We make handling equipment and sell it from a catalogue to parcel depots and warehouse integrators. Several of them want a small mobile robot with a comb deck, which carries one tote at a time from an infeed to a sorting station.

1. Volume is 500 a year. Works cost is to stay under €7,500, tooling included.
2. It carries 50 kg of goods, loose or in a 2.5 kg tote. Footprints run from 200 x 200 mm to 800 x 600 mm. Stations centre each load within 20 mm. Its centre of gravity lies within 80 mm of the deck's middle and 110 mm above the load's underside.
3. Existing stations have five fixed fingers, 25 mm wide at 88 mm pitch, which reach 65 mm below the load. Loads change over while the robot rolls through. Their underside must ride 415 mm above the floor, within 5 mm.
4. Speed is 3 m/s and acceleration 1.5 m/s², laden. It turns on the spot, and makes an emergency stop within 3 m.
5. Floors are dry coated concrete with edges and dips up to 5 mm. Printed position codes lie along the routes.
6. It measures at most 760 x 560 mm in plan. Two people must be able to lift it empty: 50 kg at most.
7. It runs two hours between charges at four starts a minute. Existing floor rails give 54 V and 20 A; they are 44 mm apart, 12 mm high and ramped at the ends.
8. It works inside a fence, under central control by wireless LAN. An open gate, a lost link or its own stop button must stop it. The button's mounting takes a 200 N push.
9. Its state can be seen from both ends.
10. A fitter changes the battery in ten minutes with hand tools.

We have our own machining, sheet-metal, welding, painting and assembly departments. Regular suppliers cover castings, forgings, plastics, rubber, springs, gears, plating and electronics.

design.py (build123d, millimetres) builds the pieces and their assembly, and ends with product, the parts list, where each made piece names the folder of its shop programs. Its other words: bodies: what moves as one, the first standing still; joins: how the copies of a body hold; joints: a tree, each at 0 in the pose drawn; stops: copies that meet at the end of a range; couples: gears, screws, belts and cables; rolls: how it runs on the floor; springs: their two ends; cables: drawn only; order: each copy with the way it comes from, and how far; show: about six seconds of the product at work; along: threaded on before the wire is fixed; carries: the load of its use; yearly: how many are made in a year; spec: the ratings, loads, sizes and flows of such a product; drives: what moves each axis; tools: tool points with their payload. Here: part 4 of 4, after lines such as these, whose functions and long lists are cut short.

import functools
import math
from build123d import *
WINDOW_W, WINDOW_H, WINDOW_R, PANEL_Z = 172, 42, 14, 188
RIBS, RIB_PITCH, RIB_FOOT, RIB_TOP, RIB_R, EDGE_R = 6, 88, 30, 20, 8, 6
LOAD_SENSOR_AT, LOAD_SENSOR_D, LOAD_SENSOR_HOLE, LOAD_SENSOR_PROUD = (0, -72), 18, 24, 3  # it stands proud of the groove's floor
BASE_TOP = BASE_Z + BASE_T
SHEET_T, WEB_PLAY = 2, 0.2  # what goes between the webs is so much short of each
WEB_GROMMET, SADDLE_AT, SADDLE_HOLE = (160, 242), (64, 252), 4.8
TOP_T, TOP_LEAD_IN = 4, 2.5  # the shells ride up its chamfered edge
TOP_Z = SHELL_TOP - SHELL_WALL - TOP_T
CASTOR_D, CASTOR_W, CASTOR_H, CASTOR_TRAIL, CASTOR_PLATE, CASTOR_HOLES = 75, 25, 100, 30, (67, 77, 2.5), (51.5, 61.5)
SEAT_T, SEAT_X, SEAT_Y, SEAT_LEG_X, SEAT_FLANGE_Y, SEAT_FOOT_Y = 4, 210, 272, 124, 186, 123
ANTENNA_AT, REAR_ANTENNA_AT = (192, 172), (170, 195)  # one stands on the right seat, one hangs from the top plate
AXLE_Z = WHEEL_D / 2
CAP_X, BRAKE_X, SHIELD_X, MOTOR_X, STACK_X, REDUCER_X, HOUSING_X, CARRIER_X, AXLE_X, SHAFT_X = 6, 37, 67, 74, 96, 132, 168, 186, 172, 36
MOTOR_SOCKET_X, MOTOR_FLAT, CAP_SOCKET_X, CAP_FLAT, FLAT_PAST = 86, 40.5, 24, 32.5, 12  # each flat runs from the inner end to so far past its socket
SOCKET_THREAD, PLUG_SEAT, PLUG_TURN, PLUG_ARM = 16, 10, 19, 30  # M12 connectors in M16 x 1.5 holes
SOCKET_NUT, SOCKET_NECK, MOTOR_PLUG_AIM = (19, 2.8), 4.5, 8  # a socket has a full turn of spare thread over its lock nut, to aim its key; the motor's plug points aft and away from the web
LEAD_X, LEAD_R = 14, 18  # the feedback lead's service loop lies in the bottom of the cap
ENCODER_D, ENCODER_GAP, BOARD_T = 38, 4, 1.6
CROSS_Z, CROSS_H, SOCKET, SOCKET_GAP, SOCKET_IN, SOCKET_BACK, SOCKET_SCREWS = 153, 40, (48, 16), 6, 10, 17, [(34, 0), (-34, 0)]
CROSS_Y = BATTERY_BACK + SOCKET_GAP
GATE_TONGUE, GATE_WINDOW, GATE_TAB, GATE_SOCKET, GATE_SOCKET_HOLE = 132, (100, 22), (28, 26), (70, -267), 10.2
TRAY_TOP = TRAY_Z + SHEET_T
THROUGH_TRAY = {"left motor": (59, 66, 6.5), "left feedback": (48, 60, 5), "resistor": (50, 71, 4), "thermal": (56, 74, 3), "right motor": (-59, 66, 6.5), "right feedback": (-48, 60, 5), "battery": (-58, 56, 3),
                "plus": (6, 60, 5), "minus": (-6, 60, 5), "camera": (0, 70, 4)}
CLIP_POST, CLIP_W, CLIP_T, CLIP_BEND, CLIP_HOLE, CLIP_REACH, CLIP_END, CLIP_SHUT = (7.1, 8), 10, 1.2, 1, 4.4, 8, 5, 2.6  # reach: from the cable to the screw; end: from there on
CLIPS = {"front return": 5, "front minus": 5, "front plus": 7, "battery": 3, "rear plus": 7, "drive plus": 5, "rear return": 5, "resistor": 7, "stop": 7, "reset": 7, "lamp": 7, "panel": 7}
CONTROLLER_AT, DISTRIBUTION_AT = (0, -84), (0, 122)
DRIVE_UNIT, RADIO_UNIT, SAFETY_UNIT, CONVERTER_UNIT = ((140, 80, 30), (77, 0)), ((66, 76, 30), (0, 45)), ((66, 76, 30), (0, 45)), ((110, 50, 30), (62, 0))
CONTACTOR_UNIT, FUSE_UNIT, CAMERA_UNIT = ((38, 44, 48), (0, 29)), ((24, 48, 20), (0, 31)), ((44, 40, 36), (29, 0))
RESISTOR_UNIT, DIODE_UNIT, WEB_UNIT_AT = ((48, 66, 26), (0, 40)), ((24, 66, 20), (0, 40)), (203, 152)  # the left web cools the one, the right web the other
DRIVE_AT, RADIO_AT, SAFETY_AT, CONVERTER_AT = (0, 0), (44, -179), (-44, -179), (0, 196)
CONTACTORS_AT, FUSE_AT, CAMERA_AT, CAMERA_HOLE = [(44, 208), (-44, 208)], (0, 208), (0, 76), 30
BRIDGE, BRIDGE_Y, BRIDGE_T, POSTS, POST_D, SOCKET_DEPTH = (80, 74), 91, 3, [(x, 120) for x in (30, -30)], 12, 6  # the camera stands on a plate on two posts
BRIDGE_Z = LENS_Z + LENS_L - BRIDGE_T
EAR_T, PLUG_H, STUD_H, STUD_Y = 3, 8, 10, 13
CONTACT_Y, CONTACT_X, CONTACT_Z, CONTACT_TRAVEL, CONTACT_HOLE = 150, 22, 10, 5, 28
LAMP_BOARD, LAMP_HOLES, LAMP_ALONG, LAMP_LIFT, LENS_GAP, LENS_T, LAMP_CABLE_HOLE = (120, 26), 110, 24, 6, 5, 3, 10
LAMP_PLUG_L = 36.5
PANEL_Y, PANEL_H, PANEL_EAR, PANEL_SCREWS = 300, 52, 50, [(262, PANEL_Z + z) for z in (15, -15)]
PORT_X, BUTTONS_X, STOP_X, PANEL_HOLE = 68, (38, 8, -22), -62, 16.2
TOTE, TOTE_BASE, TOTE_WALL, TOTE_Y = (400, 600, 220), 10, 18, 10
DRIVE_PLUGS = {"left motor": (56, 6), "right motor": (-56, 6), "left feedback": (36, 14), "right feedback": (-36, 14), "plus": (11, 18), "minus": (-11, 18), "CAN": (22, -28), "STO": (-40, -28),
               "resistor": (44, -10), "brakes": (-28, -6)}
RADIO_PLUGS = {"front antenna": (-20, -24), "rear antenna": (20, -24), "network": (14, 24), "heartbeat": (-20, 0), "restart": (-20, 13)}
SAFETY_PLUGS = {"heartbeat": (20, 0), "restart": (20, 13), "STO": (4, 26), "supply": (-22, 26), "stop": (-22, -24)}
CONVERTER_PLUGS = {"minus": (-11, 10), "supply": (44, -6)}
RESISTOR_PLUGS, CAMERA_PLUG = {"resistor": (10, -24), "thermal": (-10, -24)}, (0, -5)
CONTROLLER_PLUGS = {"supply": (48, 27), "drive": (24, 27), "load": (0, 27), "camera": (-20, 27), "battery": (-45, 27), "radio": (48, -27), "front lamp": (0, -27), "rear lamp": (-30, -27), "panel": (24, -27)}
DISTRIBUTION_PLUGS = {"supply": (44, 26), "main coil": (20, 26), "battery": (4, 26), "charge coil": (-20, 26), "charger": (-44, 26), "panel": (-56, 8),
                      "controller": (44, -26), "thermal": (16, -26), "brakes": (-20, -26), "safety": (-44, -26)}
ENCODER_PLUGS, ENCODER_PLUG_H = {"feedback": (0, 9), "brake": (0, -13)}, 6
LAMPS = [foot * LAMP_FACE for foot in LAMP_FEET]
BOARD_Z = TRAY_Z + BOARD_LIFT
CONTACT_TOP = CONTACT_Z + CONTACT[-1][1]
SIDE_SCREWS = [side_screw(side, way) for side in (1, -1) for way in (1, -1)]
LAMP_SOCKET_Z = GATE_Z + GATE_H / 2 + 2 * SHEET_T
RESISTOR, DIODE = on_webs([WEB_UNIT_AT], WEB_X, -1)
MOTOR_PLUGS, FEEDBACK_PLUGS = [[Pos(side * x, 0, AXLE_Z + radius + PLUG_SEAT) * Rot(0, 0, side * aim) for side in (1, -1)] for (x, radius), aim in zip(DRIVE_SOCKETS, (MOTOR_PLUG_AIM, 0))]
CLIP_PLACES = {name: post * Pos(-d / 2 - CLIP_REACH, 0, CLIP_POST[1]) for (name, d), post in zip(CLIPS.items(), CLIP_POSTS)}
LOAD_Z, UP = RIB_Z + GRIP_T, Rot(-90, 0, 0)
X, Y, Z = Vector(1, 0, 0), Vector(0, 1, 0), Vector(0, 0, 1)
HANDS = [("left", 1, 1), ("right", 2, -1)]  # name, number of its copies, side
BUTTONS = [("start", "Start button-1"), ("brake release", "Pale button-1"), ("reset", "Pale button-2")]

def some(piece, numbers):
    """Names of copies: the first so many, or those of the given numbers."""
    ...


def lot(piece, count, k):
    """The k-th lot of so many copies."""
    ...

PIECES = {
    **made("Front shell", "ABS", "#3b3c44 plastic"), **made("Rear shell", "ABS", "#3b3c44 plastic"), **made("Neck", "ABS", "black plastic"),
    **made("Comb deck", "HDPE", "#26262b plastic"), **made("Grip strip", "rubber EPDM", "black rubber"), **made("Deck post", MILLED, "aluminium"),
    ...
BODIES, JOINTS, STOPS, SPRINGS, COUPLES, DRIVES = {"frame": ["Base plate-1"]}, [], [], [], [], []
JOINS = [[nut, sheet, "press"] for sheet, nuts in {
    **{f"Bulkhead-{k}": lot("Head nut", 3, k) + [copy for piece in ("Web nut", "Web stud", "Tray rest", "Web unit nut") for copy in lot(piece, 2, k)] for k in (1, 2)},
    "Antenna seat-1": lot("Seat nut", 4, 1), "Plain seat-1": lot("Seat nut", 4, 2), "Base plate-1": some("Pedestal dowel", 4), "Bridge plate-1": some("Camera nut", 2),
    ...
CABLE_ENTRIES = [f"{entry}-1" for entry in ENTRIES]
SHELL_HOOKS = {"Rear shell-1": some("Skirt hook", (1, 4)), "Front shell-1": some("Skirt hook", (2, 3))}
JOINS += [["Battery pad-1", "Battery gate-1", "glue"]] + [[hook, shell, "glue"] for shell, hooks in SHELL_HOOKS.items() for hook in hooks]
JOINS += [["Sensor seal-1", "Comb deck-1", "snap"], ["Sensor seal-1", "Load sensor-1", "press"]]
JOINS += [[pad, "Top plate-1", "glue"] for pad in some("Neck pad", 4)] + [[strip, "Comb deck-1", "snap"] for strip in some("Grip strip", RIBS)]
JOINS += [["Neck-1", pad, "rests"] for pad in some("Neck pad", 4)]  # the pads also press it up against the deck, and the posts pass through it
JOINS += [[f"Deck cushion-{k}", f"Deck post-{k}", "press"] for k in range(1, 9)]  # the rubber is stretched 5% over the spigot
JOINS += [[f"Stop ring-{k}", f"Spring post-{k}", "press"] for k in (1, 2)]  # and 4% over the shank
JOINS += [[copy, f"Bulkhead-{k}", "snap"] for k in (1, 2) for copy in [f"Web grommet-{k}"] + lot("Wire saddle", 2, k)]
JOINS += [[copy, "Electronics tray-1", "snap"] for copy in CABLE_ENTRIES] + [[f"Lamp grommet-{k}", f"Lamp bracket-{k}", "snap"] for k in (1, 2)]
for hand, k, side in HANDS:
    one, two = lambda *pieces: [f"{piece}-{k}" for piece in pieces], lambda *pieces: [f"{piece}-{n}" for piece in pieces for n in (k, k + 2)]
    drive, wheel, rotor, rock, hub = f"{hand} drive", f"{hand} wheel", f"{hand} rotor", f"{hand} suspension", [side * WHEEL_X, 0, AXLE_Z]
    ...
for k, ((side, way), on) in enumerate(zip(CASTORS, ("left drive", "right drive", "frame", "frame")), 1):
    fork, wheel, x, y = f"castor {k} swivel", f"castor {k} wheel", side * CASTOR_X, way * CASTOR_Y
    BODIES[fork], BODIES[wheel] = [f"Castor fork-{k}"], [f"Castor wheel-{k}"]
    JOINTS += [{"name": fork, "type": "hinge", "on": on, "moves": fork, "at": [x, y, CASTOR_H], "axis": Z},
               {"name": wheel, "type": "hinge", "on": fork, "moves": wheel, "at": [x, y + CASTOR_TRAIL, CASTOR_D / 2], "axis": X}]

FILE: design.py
for (name, copy), x, travel in [*zip(BUTTONS, BUTTONS_X, [2.5] * 3), (("emergency stop", "Stop head-1"), STOP_X, 4)]:
    BODIES[name] = [copy]
    JOINTS.append({"name": name, "type": "slide", "on": "frame", "moves": name, "at": [x, PANEL_Y, PANEL_Z], "axis": -Y, "range": [0, travel]})

BODIES["tote"] = ["Tote-1"]
JOINTS.append({"name": "handover", "type": "slide", "on": "frame", "moves": "tote", "at": [0, TOTE_Y, LOAD_Z], "axis": Z, "range": [0, 80], "loose": True})


# ---- Order of assembly
def put(copies, way=None, travel=30):
    step = {"put": [copies] if isinstance(copies, str) else copies}
    return step if way is None else {**step, "from": way, "travel": travel}


def fitted(name, steps, way, travel):
    """A group that is built aside and then put in."""
    return [{"group": name, "steps": steps}, put("@" + name, way, travel)]


def web_steps(piece, count, outward=1):
    """Screws or nuts on both bulkheads: the left ones, then the right ones."""
    return [put(lot(piece, count, k), side * outward * X, 14) for _, k, side in HANDS]


def castor_steps(k):
    return [put([f"Castor {part}-{k}" for part in ("plate", "fork", "wheel")], -Z, 75), put(lot("Castor screw", 4, k), -Z, 100)]


def drive_steps(hand, k, side):
    out, one = side * X, lambda *pieces: [f"{piece}-{k}" for piece in pieces]
    bearing = lambda kind, n: [f"{kind} bearing outer-{n}", f"{kind} bearing inner-{n}"]
    rotor = [put(one("Rotor shaft")), put(one("Rotor"), -out, 90), put(one("Encoder magnet"), -out, 10), put(bearing("Motor", k), -out, 50), put(bearing("Motor", k + 2), out, 30)]
    output = [put(one("Bearing housing")), put(one("Shaft seal"), out, 12), put(bearing("Wheel", k + 2), -out, 45), put(one("Outer spacer"), -out, 32), put(one("Inner spacer"), -out, 32),
              put(bearing("Wheel", k), -out, 26), put(one("Bore circlip"), -out, 12), put(one("Axle"), out, 50), put(one("Axle circlip"), -out, 12)]
    rocker = [put(one("Castor arm")), put(lot("Arm dowel", 2, k), out, 20), put(one("Carrier"), out, 20), put(one("Spring lug"), -out, 20), put(lot("Arm screw", 4, k) + lot("Lug screw", 2, k), out, 30), *castor_steps(k)]
    socket = lambda use, n: fitted(f"{hand} {use.lower()} socket", [put(one(f"{use} socket")), put(f"Socket nut-{n}", -Z, 10)], Z, 10)  # aimed in a gauge, and held there while its nut is tightened
    return [put(one("Motor housing")), put(one("Stator"), -out, 50), *socket("Motor", k),  # the leads are crimped to the socket's while the housing is open
            *fitted(f"{hand} rotor set", rotor, -out, 80), put(one("Wave washer"), -out, 45), put(one("End shield"), -out, 55),
            put(one("Shaft key"), Z, 45), put(one("Brake body", "Brake disc"), -out, 36), put(lot("Brake screw", 3, k), -out, 42),
            put(lot("Encoder spacer", 2, k), -out, 10), put(one("Encoder board"), -out, 10), put(lot("Encoder screw", 2, k), -out, 14),
            {"put": [f"Shaft key-{k + 2}"], "path": [3 * Z, 3 * Z + 20 * out]}, put(one("O-ring"), out, 16), put(one("Reducer case", "Reducer sun", "Reducer carrier"), out, 20),
            *fitted(f"{hand} cap", [put(one("End cap")), *socket("Feedback", k + 2)], -out, 80),  # its 120 mm lead is plugged into the encoder board with the cap 80 back, and coils up as the cap closes
            put(lot("Tie screw", 4, k), -out, 135), put(one("Axle key"), Z, 45),
            *fitted(f"{hand} output", output, out, 35), *fitted(f"{hand} rocker", rocker, out, 100), put(lot("Housing screw", 4, k), out, 80),
            *fitted(f"{hand} tyre", [put(one("Hub")), {"put": one("Tread"), "in_place": "poured"}], out, 36),
            put(lot("Wheel screw", 6, k), out, 20)]


def pivot_steps(k, side):
    out = side * X
    return [put(f"Pedestal-{k}"), put(f"Pivot bush-{k}", -out, 20), put(f"Pivot bush-{k + 2}", out, 20), put(f"Pivot pin-{k}", out, 70), put(f"Pivot washer-{k}", -out, 10), put(f"Pivot screw-{k}", -out, 25)]


def clip_steps(k, way):
    """The k-th row of four clips, which are shut round their cables."""
    sizes, kinds = list(CLIPS.values()), {3: "Small", 5: "Middle", 7: "Large"}
    clips = [f"{kinds[d]} clip-{sizes[:n].count(d)}" for n, d in enumerate(sizes, 1)]
    return [put(clips[4 * k - 4:4 * k], way, 12), put(lot("Clip washer", 4, k), way, 12), put(lot("Clip screw", 4, k), way, 14)]


def cable_bar_steps(k):
    return [put(f"Cable bar-{k}"), put(lot("Cable bar nut", 2, k), -X, 6), put(lot("Cable bar nut", 2, k + 2), X, 6), put(lot("Clip standoff", 4, k), -Z, 12)]


def bulkhead_steps(k, side, unit):
    out = side * X
    return [put(f"Bulkhead-{k}"), put(lot("Web nut", 2, k) + lot("Web stud", 2, k), -out, 18), put(lot("Web unit nut", 2, k) + lot("Tray rest", 2, k), out, 15), put(lot("Head nut", 3, k), -Z, 10),
            put(unit, -out), put(lot("Web unit screw", 2, k), -out, 40)]


def lamp_steps(k):
    out = LAMPS[k - 1].z_axis.direction
    return [put(f"Lamp bracket-{k}"), put(lot("Lamp standoff", 2, k), -out, 10), put(f"Lamp grommet-{k}", out, 8), put(f"Lamp board-{k}", out, 10),
            put(lot("Lens spacer", 2, k), out, 10), put(f"Lens-{k}", out, 10), put(lot("Lens screw", 2, k), out, 20)]


ORDER = [put("Base plate-1"), put("Discharge strap-1", -Z), put("Strap screw-1", -Z), put(some("Bridge post", 2) + some("Pedestal dowel", 4) + some("Bump stop", 2), Z), put(some("Sunk screw", 2), -Z),
         *[step for hand, k, side in HANDS for step in fitted(f"{hand} pivot", pivot_steps(k, side), Z, 30)],
         put(some("Contactor", 2) + ["Fuse block-1", "Contact block-1"], Z), put(some("Base unit screw", 6) + some("Pedestal screw", 4), Z, 70),
         put(some("Charging contact", 2), Z, 70), put(some("Contact spring", 2), Z, 40), put("Contact cap-1", Z), put(some("Block screw", 4), Z, 60), put(some("Ring terminal", 2), Z), put(some("Terminal screw", 2), Z)]
for (hand, k, side), unit in zip(HANDS, ("Brake resistor-1", "Blocking diode-1")):
    ORDER += fitted(f"{hand} bulkhead", bulkhead_steps(k, side, unit), Z, 110)
ORDER += [put(some("Rear foot screw", 4), Z), *fitted("rear lamp", lamp_steps(1), Y, 40), put(some("Lamp bracket screw", 2), Z), put("Battery tray-1", -Y, 220), put(some("Front foot screw", 4), Z)]
for hand, k, side in HANDS:
    ORDER += [*fitted(f"{hand} drive module", drive_steps(hand, k, side), side * X, 230), put(f"Pivot washer-{k + 2}", side * X, 50), put(f"Pivot screw-{k + 2}", side * X, 60),
              put(f"Rocker spring-{k}", Z), *fitted(f"{hand} spring post", [put(f"Spring post-{k}"), put(f"Stop ring-{k}", -Z, 60)], Z, 90), put(f"Spring screw-{k}", Z, 105)]
ORDER += [put(some("Motor plug", 2) + some("Feedback plug", 2), Z, 9),
          *fitted("camera", [put("Bridge plate-1"), put(some("Camera nut", 2), -Z, 10), put("Camera-1", Z), put(some("Camera screw", 2), Z, 50)], Z, 60), put(some("Bridge screw", 2), Z),
          *fitted("castor 3", [put("Antenna seat-1"), put(lot("Seat nut", 4, 1), Z, 10), *castor_steps(3), put("Antenna-2", Z, 20), put("Antenna nut-2", -Z, 20)], -X, 140),
          *fitted("castor 4", [put("Plain seat-1"), put(lot("Seat nut", 4, 2), Z, 10), *castor_steps(4)], X, 140), *web_steps("Seat web screw", 2), put(some("Seat foot screw", 4), Z),
          *fitted("socket bar", [put("Cross bar-1"), *web_steps("Cross nut", 2, -1), put(some("Socket standoff", 2), -Y, 12),
                                 put(lot("Socket grommet", 2, 1), Y, 10), put("Battery socket-1", Y, 30), put(lot("Socket grommet", 2, 2), Y, 10), put(some("Socket washer", 2), Y), put(some("Socket screw", 2), Y)], Z, 145),
          *web_steps("Rear cross screw", 2), *fitted("battery roof", [put("Battery bar-1"), *web_steps("Bar nut", 2, -1)], -Y, 210), *web_steps("Bar screw", 2),
          {"group": "rear cable bar", "steps": cable_bar_steps(2)}, {"put": ["@rear cable bar"], "path": [-40 * Y, -40 * Y + 120 * Z]},  # it goes down in front of the tray's rests, and then aft
          *fitted("front cable bar", cable_bar_steps(1), Z, 115), *web_steps("Cable bar screw", 4), *clip_steps(1, Z), *clip_steps(2, Z),
          *fitted("electronics", [put("Electronics tray-1"), *web_steps("Tray nut", 2, -1), put(some("Unit nut", 8) + some("Board standoff", 8), -Z, 12), put(lot("Clip standoff", 4, 3), -Y, 12), put(CABLE_ENTRIES, Z, 10),
                                  put(["Servo drive-1", "Radio-1", "Safety module-1", "Converter-1", "Controller board-1", "Distribution board-1"], Z), put(some("Tray unit screw", 8) + some("Board screw", 8), Z, 50)], Z, 85),
          *web_steps("Tray screw", 2), *clip_steps(3, Y), *web_steps("Web grommet", 1), *web_steps("Wire saddle", 2, -1)]
for hand, k, side in HANDS:
    inward = -SIDE_SCREWS[2 * k - 1].z_axis.direction
    ORDER += fitted(f"{hand} shell bracket", [put(f"Shell bracket-{k}"), put(lot("Bracket nut", 2, k), inward, 8)], side * X, 145)
ORDER += [put(some("Bracket screw", 4), Z), *web_steps("Stud nut", 2),
          *fitted("panel", [put("Control panel-1"), *web_steps("Panel clinch nut", 2, -1), *[put([f"Button body-{k}", cap], Y, 40) for k, (_, cap) in enumerate(BUTTONS, 1)],
                            put(["Stop body-1", "Stop head-1"], Y, 40), put("Service port-1", Y, 30), put(some("Panel nut", 5), -Y, 50)], Y, 40),
          *web_steps("Panel screw", 2),
          *fitted("top", [put("Top plate-1"), put(some("Top nut", 4) + ["Antenna-1"], -Z, 20), put(some("Shell stud", 4) + some("Neck pad", 4) + ["Antenna nut-1"], Z), put(some("Stud screw", 4), Z),
                          put(some("Deck post", 8) + ["Load sensor-1"], Z), put(some("Post screw", 8) + ["Sensor nut-1"], -Z), put(some("Deck cushion", 8), Z)], Z, 115),
          put(some("Top plate screw", 6), Z), put("Neck-1", Z, 70), *fitted("deck", [put("Comb deck-1"), put(some("Grip strip", RIBS), Z, 14), put("Sensor seal-1", Z, 10)], Z, 40),
          put(some("Deck washer", 8), Z, 90), put(some("Deck screw", 8), Z, 100), put("Battery-1", -Y, 230),
          *fitted("gate", [put("Battery gate-1"), *web_steps("Gate nut", 2, -1), put(some("Gate lamp nut", 2), -Z, 10), put("Battery pad-1", Y), put("Lamp socket-1", Z, 20), put("Lamp socket nut-1", -Z, 20),
                           *fitted("front lamp", lamp_steps(2), -Y, 40), put(some("Gate lamp screw", 2), Z)], -Y, 60),
          *web_steps("Front cross screw", 2), put("Lamp plug-1", Z, 10)]
for (shell, hooks), way in zip(SHELL_HOOKS.items(), (1, -1)):
    ORDER += fitted(f"{shell[:-2].lower()} with hooks", [put(shell), *[put(hook, side * X, 15) for hook, side in zip(hooks, (-1, 1))]], way * Y, 340)
ORDER += [*[put(lot(piece, 2, k), SIDE_SCREWS[2 * k - 1].z_axis.direction, 15) for piece in ("Side washer", "Side screw") for k in (1, 2)], put("Tote-1", Z)]
# Service: each shell slides off after its two side screws, which frees castors, lamps, panel, fuses and contactors.
# The battery is drawn out of the nose by its handle, after the lamp's plug and the gate with its four screws; the front lamp comes away with the gate.
# With deck and neck off, boards, servo drive and converter lift out through the top plate; radio and safety module come out of the nose.
# With that side on a block, its rocker hangs on the bump stop and its spring is nearly slack. With shell bracket, spring post and outer pivot screw off,
# the rocker slides out on its cable loops until its two plugs can be unscrewed.


# ---- Harness
PLUG_Z, SOCKET_Z = TRAY_TOP + DRIVE_UNIT[0][2] + PLUG_H, BOARD_Z + BOARD_T + 6  # tops of the units' plugs and of the boards' sockets
LANES = (243, 247, 251, 255, 260)  # heights at which cables cross over the tray
LOOP_Z, LOOP_Y = 94, 125  # bottom and reach of the loops to the rockers
CLIP_RUN, PAIR = 14, {4: -1.5, 3: 2}  # a cable runs straight so far each side of a clip; where a 4 mm and a 3 mm one lie in the clip that they share
POLES_X = {"battery": -20, "plus": -12, "minus": 6, "return": 14}  # on the battery's socket


def cable(d, colour, *corners, starts_on="frame", ends_on="frame"):
    """Straight runs between the corners, which are rounded to 3.5 diameters."""
    corners = [Vector(corner) for corner in corners]
    ways = [(b - a).normalized() for a, b in zip(corners, corners[1:])]
    points = [[starts_on, corners[0], ways[0]]]
    for corner, come, go in zip(corners[1:], ways, ways[1:]):
        radius, half = 3.5 * d, math.radians(come.get_angle(go)) / 2
        reach, middle = radius * math.tan(half), corner + (go - come).normalized() * radius * (1 / math.cos(half) - 1)
        points += [["frame", corner - come * reach, come], ["frame", middle, (come + go).normalized()], ["frame", corner + go * reach, go]]
    points.append([ends_on, corners[-1], ways[-1]])
    for end, body in ((1, starts_on), (-2, ends_on)):  # the first bend goes with a moving end
        points[end][0] = body if len(points) > 2 else points[end][0]
    return {"d": d, "finish": f"{colour} rubber", "through": points}


def plug(at, plugs, name, z=PLUG_Z, aside=0):
    return (at[0] + plugs[name][0] + aside, at[1] + plugs[name][1], z)


def over(start, lane, *places):
    """From a plug straight up to a lane, and along it over the places."""
    return [start] + [(place[0], place[1], LANES[lane]) for place in (start, *places)]


def hop(start, lane, *places):
    """The same, and down to the last place."""
    return over(start, lane, *places) + [places[-1]]


def through(name, z):
    """Down through the cable's entry in the tray."""
    return (*THROUGH_TRAY[name][:2], z)


def under(place, z):
    return (place[0], place[1], z)


def in_clip(name, d=None):
    """The middle of a cable in its clip; d tells which of a pair."""
    x, y, z = (CLIP_PLACES[name] * Pos(0, 0, CLIPS[name] / 2 + CLIP_T)).position
    return (x + PAIR.get(d, 0), y, z)


def clipped(name, d=None):
    """Toward the tail through a clip on a cable bar."""
    x, y, z = in_clip(name, d)
    return [(x, y + way * CLIP_RUN, z) for way in (-1, 1)]


def down_to(entry, clip, d=None):
    """Down through the tray to the height of a clip."""
    return through(entry, in_clip(clip, d)[2])


def dropped(clip, d, z):
    """Down through a clip on the tray's lip."""
    return under(in_clip(clip, d), z)


def from_pole(name):
    return [(POLES_X[name], CROSS_Y + SOCKET_BACK + y, CROSS_Z) for y in (0, CLIP_RUN)]


drive_plug, radio_plug = functools.partial(plug, DRIVE_AT, DRIVE_PLUGS), functools.partial(plug, RADIO_AT, RADIO_PLUGS)
safety_plug, converter_plug = functools.partial(plug, SAFETY_AT, SAFETY_PLUGS), functools.partial(plug, CONVERTER_AT, CONVERTER_PLUGS)
controller_plug = functools.partial(plug, CONTROLLER_AT, CONTROLLER_PLUGS, z=SOCKET_Z)
distribution_plug = functools.partial(plug, DISTRIBUTION_AT, DISTRIBUTION_PLUGS, z=SOCKET_Z)
FUSE_IN, FUSE_OUT = [(FUSE_AT[0], FUSE_AT[1] + way * STUD_Y, BASE_TOP + FUSE_UNIT[0][2] + STUD_H) for way in (-1, 1)]
(MAIN_OUT, MAIN_IN), (CHARGE_OUT, CHARGE_IN) = [[(x, y + way * STUD_Y, BASE_TOP + CONTACTOR_UNIT[0][2] + STUD_H) for way in (-1, 1)] for x, y in CONTACTORS_AT]
LUG_X, LUG_Z, COIL_Y, COIL_Z = CONTACT_X + 25, CONTACT_TOP + 3.4, CONTACTORS_AT[0][1] + CONTACTOR_UNIT[0][1] / 2, 70
BUTTON_Y, STOP_Y, PORT_Y = PANEL_Y - 33, PANEL_Y - 34, PANEL_Y - 22
LAMP_ENDS = [[(lamp * Pos(0, 0, z)).position for z in (-24, LAMP_LIFT - SHEET_T)] for lamp in LAMPS]

ANODE, CATHODE = [(DIODE * Pos(0, way * STUD_Y, DIODE_UNIT[0][2] + STUD_H)).position for way in (-1, 1)]
RESISTOR_END, THERMAL_END = [(RESISTOR * Pos(*at, RESISTOR_UNIT[0][2] + PLUG_H)).position for at in RESISTOR_PLUGS.values()]
ANODE_LUGS = [ANODE + (-4, 0, way * 5) for way in (-1, 1)]  # from below and from above
FRONT_ANTENNA, REAR_ANTENNA = (10 - ANTENNA_AT[0], -ANTENNA_AT[1], CASTOR_H + SEAT_T + 10), (REAR_ANTENNA_AT[0] - 10, REAR_ANTENNA_AT[1], TOP_Z - 10)  # their side leads

CABLES = [
    # 48 V, 6 mm2: battery, fuse, main contactor, drive and back; charging contacts, blocking diode and charge contactor
    # The battery's four leads are clipped 70 behind its socket, and the S-bend between lets that float; the plus lead has a braided sleeve as far as the fuse
    cable(7, "red", *from_pole("plus"), *clipped("front plus"), *clipped("rear plus"), under(FUSE_IN, in_clip("rear plus")[2]), FUSE_IN),
    *[cable(5, "red", (side * 2.6, *FUSE_OUT[1:]), (side * 2.6, FUSE_OUT[1], 112), under(stud, 112), stud) for side, stud in ((1, MAIN_IN), (-1, CHARGE_IN))],
    cable(5, "red", *hop(drive_plug("plus"), 3, down_to("plus", "drive plus")), *clipped("drive plus"), (14, 180, 140), under(MAIN_OUT, 122), MAIN_OUT),
    cable(5, "black", *from_pole("minus"), *clipped("front minus"), *hop(drive_plug("minus", aside=2), 3, down_to("minus", "front minus"))[::-1]),
    cable(5, "red", (-LUG_X, CONTACT_Y, LUG_Z), (ANODE_LUGS[0].X, CONTACT_Y, LUG_Z), under(tuple(ANODE_LUGS[0]), 118), ANODE_LUGS[0], starts_on="right contact"),
    cable(5, "red", CATHODE, (CHARGE_OUT[0], CATHODE.Y, CATHODE.Z), under(CHARGE_OUT, 120), CHARGE_OUT),
    cable(5, "black", *from_pole("return"), *clipped("front return"), clipped("rear return")[0], (in_clip("rear return")[0], CONTACT_Y, in_clip("rear return")[2]),
          (68, CONTACT_Y, 120), (68, CONTACT_Y, LUG_Z), (LUG_X, CONTACT_Y, LUG_Z), ends_on="left contact"),
    # The drive's chopper to the brake resistor, 2 x 1.5 mm2, and the resistor's thermal switch to the distribution board
    *[cable(d, colour, *hop(start, lane, down_to(name, "resistor", d)), *clipped("resistor", d), (x, end.Y, end.Z), end) for d, colour, name, start, lane, x, end in (
        (4, "orange", "resistor", drive_plug("resistor"), 4, 38, RESISTOR_END), (3, "yellow", "thermal", distribution_plug("thermal"), 0, 44, THERMAL_END))],
    # 48 V from the 5 A fuse and from the plus floor contact to the distribution board, on to the converter, and 24 V back from it
    cable(3, "red", *hop(distribution_plug("battery"), 1, dropped("lamp", 3, 140)), under(FUSE_AT, 140), under(FUSE_AT, BASE_TOP + FUSE_UNIT[0][2] + PLUG_H)),
    cable(3, "red", *hop(distribution_plug("charger"), 1, dropped("stop", 3, 172)), under(tuple(ANODE_LUGS[1]), 172), ANODE_LUGS[1]),
    cable(3, "black", *hop(converter_plug("minus"), 4, drive_plug("minus", aside=-5))),
    cable(4, "grey", *hop(converter_plug("supply"), 2, distribution_plug("supply"))),
    cable(4, "grey", *hop(distribution_plug("controller"), 0, (79, 88), (79, -30), controller_plug("supply"))),
    cable(5, "yellow", *hop(distribution_plug("safety"), 3, (-80, 88), (-80, -120), safety_plug("supply"))),
    cable(3, "grey", *hop(distribution_plug("main coil"), 0, dropped("panel", 3, COIL_Z)), (in_clip("panel", 3)[0], COIL_Y, COIL_Z)),
    cable(3, "grey", *hop(distribution_plug("charge coil"), 0, dropped("reset", 3, 170)), (CHARGE_IN[0], in_clip("reset")[1], COIL_Z), (CHARGE_IN[0], COIL_Y, COIL_Z)),
    # Stop circuit
    cable(4, "yellow", *hop(safety_plug("stop"), 4, (-80, -170), (-80, 170), dropped("stop", 4, PANEL_Z)), (STOP_X, STOP_Y, PANEL_Z)),
    cable(4, "yellow", *hop(safety_plug("STO"), 2, drive_plug("STO"))),
    *[cable(3, "yellow", *hop(safety_plug(name), 1, radio_plug(name))) for name in ("heartbeat", "restart")],
    cable(3, "yellow", *hop(distribution_plug("brakes"), 1, drive_plug("brakes"))),
    cable(4, "yellow", *hop(distribution_plug("panel"), 3, (-56, 165), dropped("reset", 4, PANEL_Z + 2.4)), (BUTTONS_X[2], BUTTON_Y, PANEL_Z + 2.4)),
    # Signals, each with its 24 V cores
    cable(3, "violet", *hop(controller_plug("drive"), 1, drive_plug("CAN"))),
    cable(3, "violet", *from_pole("battery"), *clipped("battery"), *hop(controller_plug("battery"), 0, (-72, -20), (-72, 40), down_to("battery", "battery"))[::-1]),
    cable(4, "violet", *hop(controller_plug("camera"), 1, (0, -20), through("camera", BRIDGE_Z + BRIDGE_T + CAMERA_UNIT[0][2] + PLUG_H))),
    cable(4, "grey", controller_plug("load"), controller_plug("load", z=222), (*LOAD_SENSOR_AT, 247), (*LOAD_SENSOR_AT, TOP_Z + TOP_T - 16)),
    cable(4, "green", *hop(controller_plug("radio"), 2, radio_plug("network"))),
    cable(4, "grey", *hop(controller_plug("front lamp"), 4, (0, -200), (*GATE_SOCKET, LAMP_SOCKET_Z + 3 + LAMP_PLUG_L))),
    cable(4, "grey", (*GATE_SOCKET, LAMP_SOCKET_Z - 15), (*GATE_SOCKET, 100), *LAMP_ENDS[1]),
    cable(4, "grey", *hop(controller_plug("rear lamp"), 4, (78, -88), (78, 88), dropped("lamp", 4, 150)), (0, LAMP_ENDS[0][0].Y, 118), *LAMP_ENDS[0]),
    cable(4, "grey", *hop(controller_plug("panel"), 4, (86, -98), (86, 98), dropped("panel", 4, PANEL_Z + 2.4)), (BUTTONS_X[0], BUTTON_Y, PANEL_Z + 2.4)),
    *[cable(3, "grey", (a + 2, BUTTON_Y, PANEL_Z - 2), (a + 2, BUTTON_Y - 13, PANEL_Z - 2), (b - 2, BUTTON_Y - 13, PANEL_Z - 2), (b - 2, y, PANEL_Z - 2))
      for a, b, y in zip(BUTTONS_X[::-1], (*BUTTONS_X[1::-1], PORT_X), (BUTTON_Y, BUTTON_Y, PORT_Y))],
    cable(3, "black", *over(radio_plug("rear antenna"), 1), (80, -170, 250), (80, 100, 250), (76, *WEB_GROMMET), (134, *WEB_GROMMET), (134, *REAR_ANTENNA[1:]), REAR_ANTENNA),
    cable(3, "black", *over(radio_plug("front antenna"), 1), (-10, -191, 247), (-56, -188, 244), *[(x, -WEB_GROMMET[0], WEB_GROMMET[1]) for x in (-78, -134)], (-134, *FRONT_ANTENNA[1:]), FRONT_ANTENNA),
]
for hand, k, side in HANDS:
    drive, board_x = f"{hand} drive", BRAKE_X - ENCODER_GAP - BOARD_T - ENCODER_PLUG_H
    motor, feedback = [tuple((plugs[k - 1] * Pos(0, PLUG_ARM, PLUG_TURN)).position) for plugs in (MOTOR_PLUGS, FEEDBACK_PLUGS)]
    loop = lambda name, x, z, lane: [(x, LOOP_Y, z), (x, LOOP_Y, LOOP_Z), *hop(drive_plug(name), lane, through(name, LOOP_Z))[::-1]]
    feedback_x = THROUGH_TRAY[f"{hand} feedback"][0]
    motor_x = motor[0] - side * (LOOP_Y - motor[1]) * math.tan(math.radians(MOTOR_PLUG_AIM))
    CABLES += [cable(6.5, "orange", motor, *loop(f"{hand} motor", motor_x, motor[2], 4), starts_on=drive),
               cable(5, "green", feedback, (feedback[0], 42, feedback[2]), (feedback_x, 76, feedback[2]), *loop(f"{hand} feedback", feedback_x, feedback[2], 3), starts_on=drive)]
    # Inside the drive, as (station, across, up): the stator's leads and the brake's pair
    for d, colour, corners in ((2, "orange", [(MOTOR_SOCKET_X, 0, MOTOR_FLAT - 5), (MOTOR_SOCKET_X, 0, 27), (82, 20, 22), (STACK_X - 5, 20, 22)]),
                               (1, "red", [(BRAKE_X, 0, -21), (20, 0, -21), (20, *ENCODER_PLUGS["brake"]), (board_x, *ENCODER_PLUGS["brake"])])):
        CABLES.append(cable(d, colour, *[(side * x, side * y, AXLE_Z + z) for x, y, z in corners]))
        for point in CABLES[-1]["through"]:
            point[0] = drive
    # The feedback socket's 11 cores, in a sleeve: 120 long, in one turn round the cap's bottom to the encoder board's plug; places and directions as above
    bend, up = LEAD_R / 2, ENCODER_PLUGS["feedback"][1]
    lead = [((CAP_SOCKET_X, 0, CAP_FLAT - 5), (0, 0, -1)), ((CAP_SOCKET_X, 0, CAP_FLAT - 7), (0, 0, -1)), ((CAP_SOCKET_X, 6, 17), (0, 17, -6)), ((LEAD_X + 5, LEAD_R, 0), (-1, 0, -4)),
            ((LEAD_X, 0, -LEAD_R), (0, -1, 0)), ((LEAD_X, -LEAD_R, 0), (0, 0, 1)), ((LEAD_X, -bend, up), (0, 1, 0)), ((LEAD_X + bend, 0, up), (1, 0, 0)), ((board_x, 0, up), (1, 0, 0))]
    CABLES.append({"d": 3, "finish": "green rubber", "through": [[drive, Vector(side * x, side * y, AXLE_Z + z), Vector(side * u, side * v, w).normalized()] for (x, y, z), (u, v, w) in lead]})

product = {
    "name": "Tote sorting mobile robot with a comb deck",
    "yearly": 500,
    "pieces": PIECES, "bodies": BODIES, "joins": JOINS, "joints": JOINTS, "stops": STOPS, "springs": SPRINGS, "couples": COUPLES, "drives": DRIVES,
    "rolls": {"along": -Y, "wheels": [["left wheel", "Tread-1"], ["right wheel", "Tread-2"]] + [[f"castor {k} wheel", f"Castor wheel-{k}"] for k in range(1, 5)]},
    "tools": [{"on": "Comb deck-1", "at": [0, 0, LOAD_Z], "payload_kg": 50}],
    "carries": [{"on": some("Grip strip", RIBS), "newtons": 490}],
    # Travel: 3060 rpm / 8 on 150 mm wheels is 3 m/s. 98 kg at 1.5 m/s2 asks 6 N m and 82 N of each wheel, which gives 9.5 N m.
    # Grip: rocker and spring put 220 N on each drive wheel with 50 kg and 148 N empty. With the load's centre within 100 of the tote's middle, a friction of 0.43 starts it and 0.49 stops it.
    #   From rest, a 5 mm edge at the front castors takes 0.45 laden and 0.21 empty; with the load forward it is taken rolling, from 0.3 m/s.
    # Tipping: the front castors stay down until 50 kg lie 205 behind the tote's middle at rest, 120 at 1.5 m/s2 and 102 in a stop in reverse; centred, to 3.6 m/s2.
    #   Beyond that the springs slacken by 18 N m over the rockers' travel, more than the 12 that the leaning load adds, so the body leans and doesn't flop.
    # 48 V rail: battery, 10 Ah, through its protection board and 60 A fuse, the drawer connector and the 40 A fuse; 19 A rated, 30 A peak on 6 mm2. The main contactor feeds the servo drive.
    #   Braking energy that the battery doesn't take goes, from 56 V, through the drive's chopper into the brake resistor (10 A, 560 W; a laden stop is 440 J).
    #   The resistor's thermal switch lies in the main contactor's coil lead: a chopper that sticks on is cut off without any processor, and the safety module latches that.
    # Charging, 20 A to 54 V (15 cells), 2 V under the chopper: the plus floor contact feeds the blocking diode and then the charge contactor, so it is never live from the battery and takes no reversed charger.
    #   A lead from the diode's anode tells the controller of the charger's voltage, and feeds the converter while the battery is flat. Above 55 V the controller leaves that contactor open.
    # On and off: the start button closes the battery's on/off input, by way of the controller board's copper, so it works while everything else is dead.
    # 24 V rail: converter, 5 A, fed from the 5 A fuse or the charger through a diode each on the distribution board. That board fuses the safety module (0.5 A), the controller (3 A),
    #   and the two contactor coils (0.13 A each, low sides switched by the controller) with the brakes (2 A). The controller passes 24 V to the drive's logic, radio, camera, load sensor,
    #   lamps and panel, each in that unit's cable, and makes its own 3.3 V. The lead from the 5 A fuse has the only JST VH plug, so its 48 V fits no 24 V socket.
    # Motors: servo drive, 2 x 10 A (25 A peak; 15 N m at the wheel takes 15 A), by the orange cables, 3 x 1 mm2 and a thermistor pair.
    # Encoders (5 V) and brakes (24 V, 0.33 A each): by the green cables to the encoder boards, and a red pair from there to each brake. The drive reads each rotor's absolute angle over SPI
    #   at power-up, against a zero taught when the module is tested, and then counts A and B.
    # Stop: the safety module has two latches, one for the stop button's two NC contacts and one for the radio's heartbeat. When either trips, its instant outputs tell the controller (RUN) and start
    #   the drive's SS1 ramp: 2 m/s2, with the torque held to the grip, 85 N a wheel, which is 2.5 m and 1.7 s with 50 kg. After 2.2 s its timed outputs open both STO channels and SAFE_24V,
    #   which alone feeds the main contactor's coil and both brakes, so these drop whatever the firmware does. The charge contactor's coil has its own output, CHARGE_24V, which only the stop button cuts.
    # Restart: after an open gate, a fleet stop, a lost link or a power-up, the heartbeat's latch is set again from outside the fence: the reset button there reaches the module by the radio's restart output.
    #   It takes only with the heartbeat back and the main contactor's mirror contact shut. Nobody has to be inside, and a stopped vehicle goes on charging.
    # Reset: the button on the tail clears only a pressed stop button or a tripped thermal switch, with both mirror contacts shut. It needs no heartbeat, so it is pressed with the gate open and the fleet stopped,
    #   and starts nothing: the restart from outside must follow.
    # Brake release: while it is held, the button's two contacts put 24 V across both brakes without any processor; with a dead battery, that 24 V is fed in at the service port.
    # Camera, battery, drive and the radio's gateway: CAN to the controller. Load sensor: a controller input. Lamps: controller outputs. No fan.
    #   The battery's signal lead has the only five-way JST PH plug; ground and CAN lie on the same pins as in the four-way CAN plugs, and pin 1, their 24 V, is empty.
    "cables": CABLES,
    "order": ORDER,
    "show": [{"light": True, "seconds": 0.3}, {"move": {"roll": 800}, "seconds": 2},
             {"move": {"handover": 80, "left contact": 4, "right contact": 4}, "seconds": 1}, {"move": {"handover": 0, "left contact": 0, "right contact": 0}, "seconds": 1},
             {"move": {"roll": 700, **{f"castor {k} swivel": 180 for k in range(1, 5)}}, "seconds": 0.6}, {"move": {"roll": 0}, "seconds": 1.5}],
    "spec": {"grams": 47500, "volts": 48, "watts": 900, "loads": [{"on": "Stop head-1", "newtons": 200, "way": -Y}]},
}
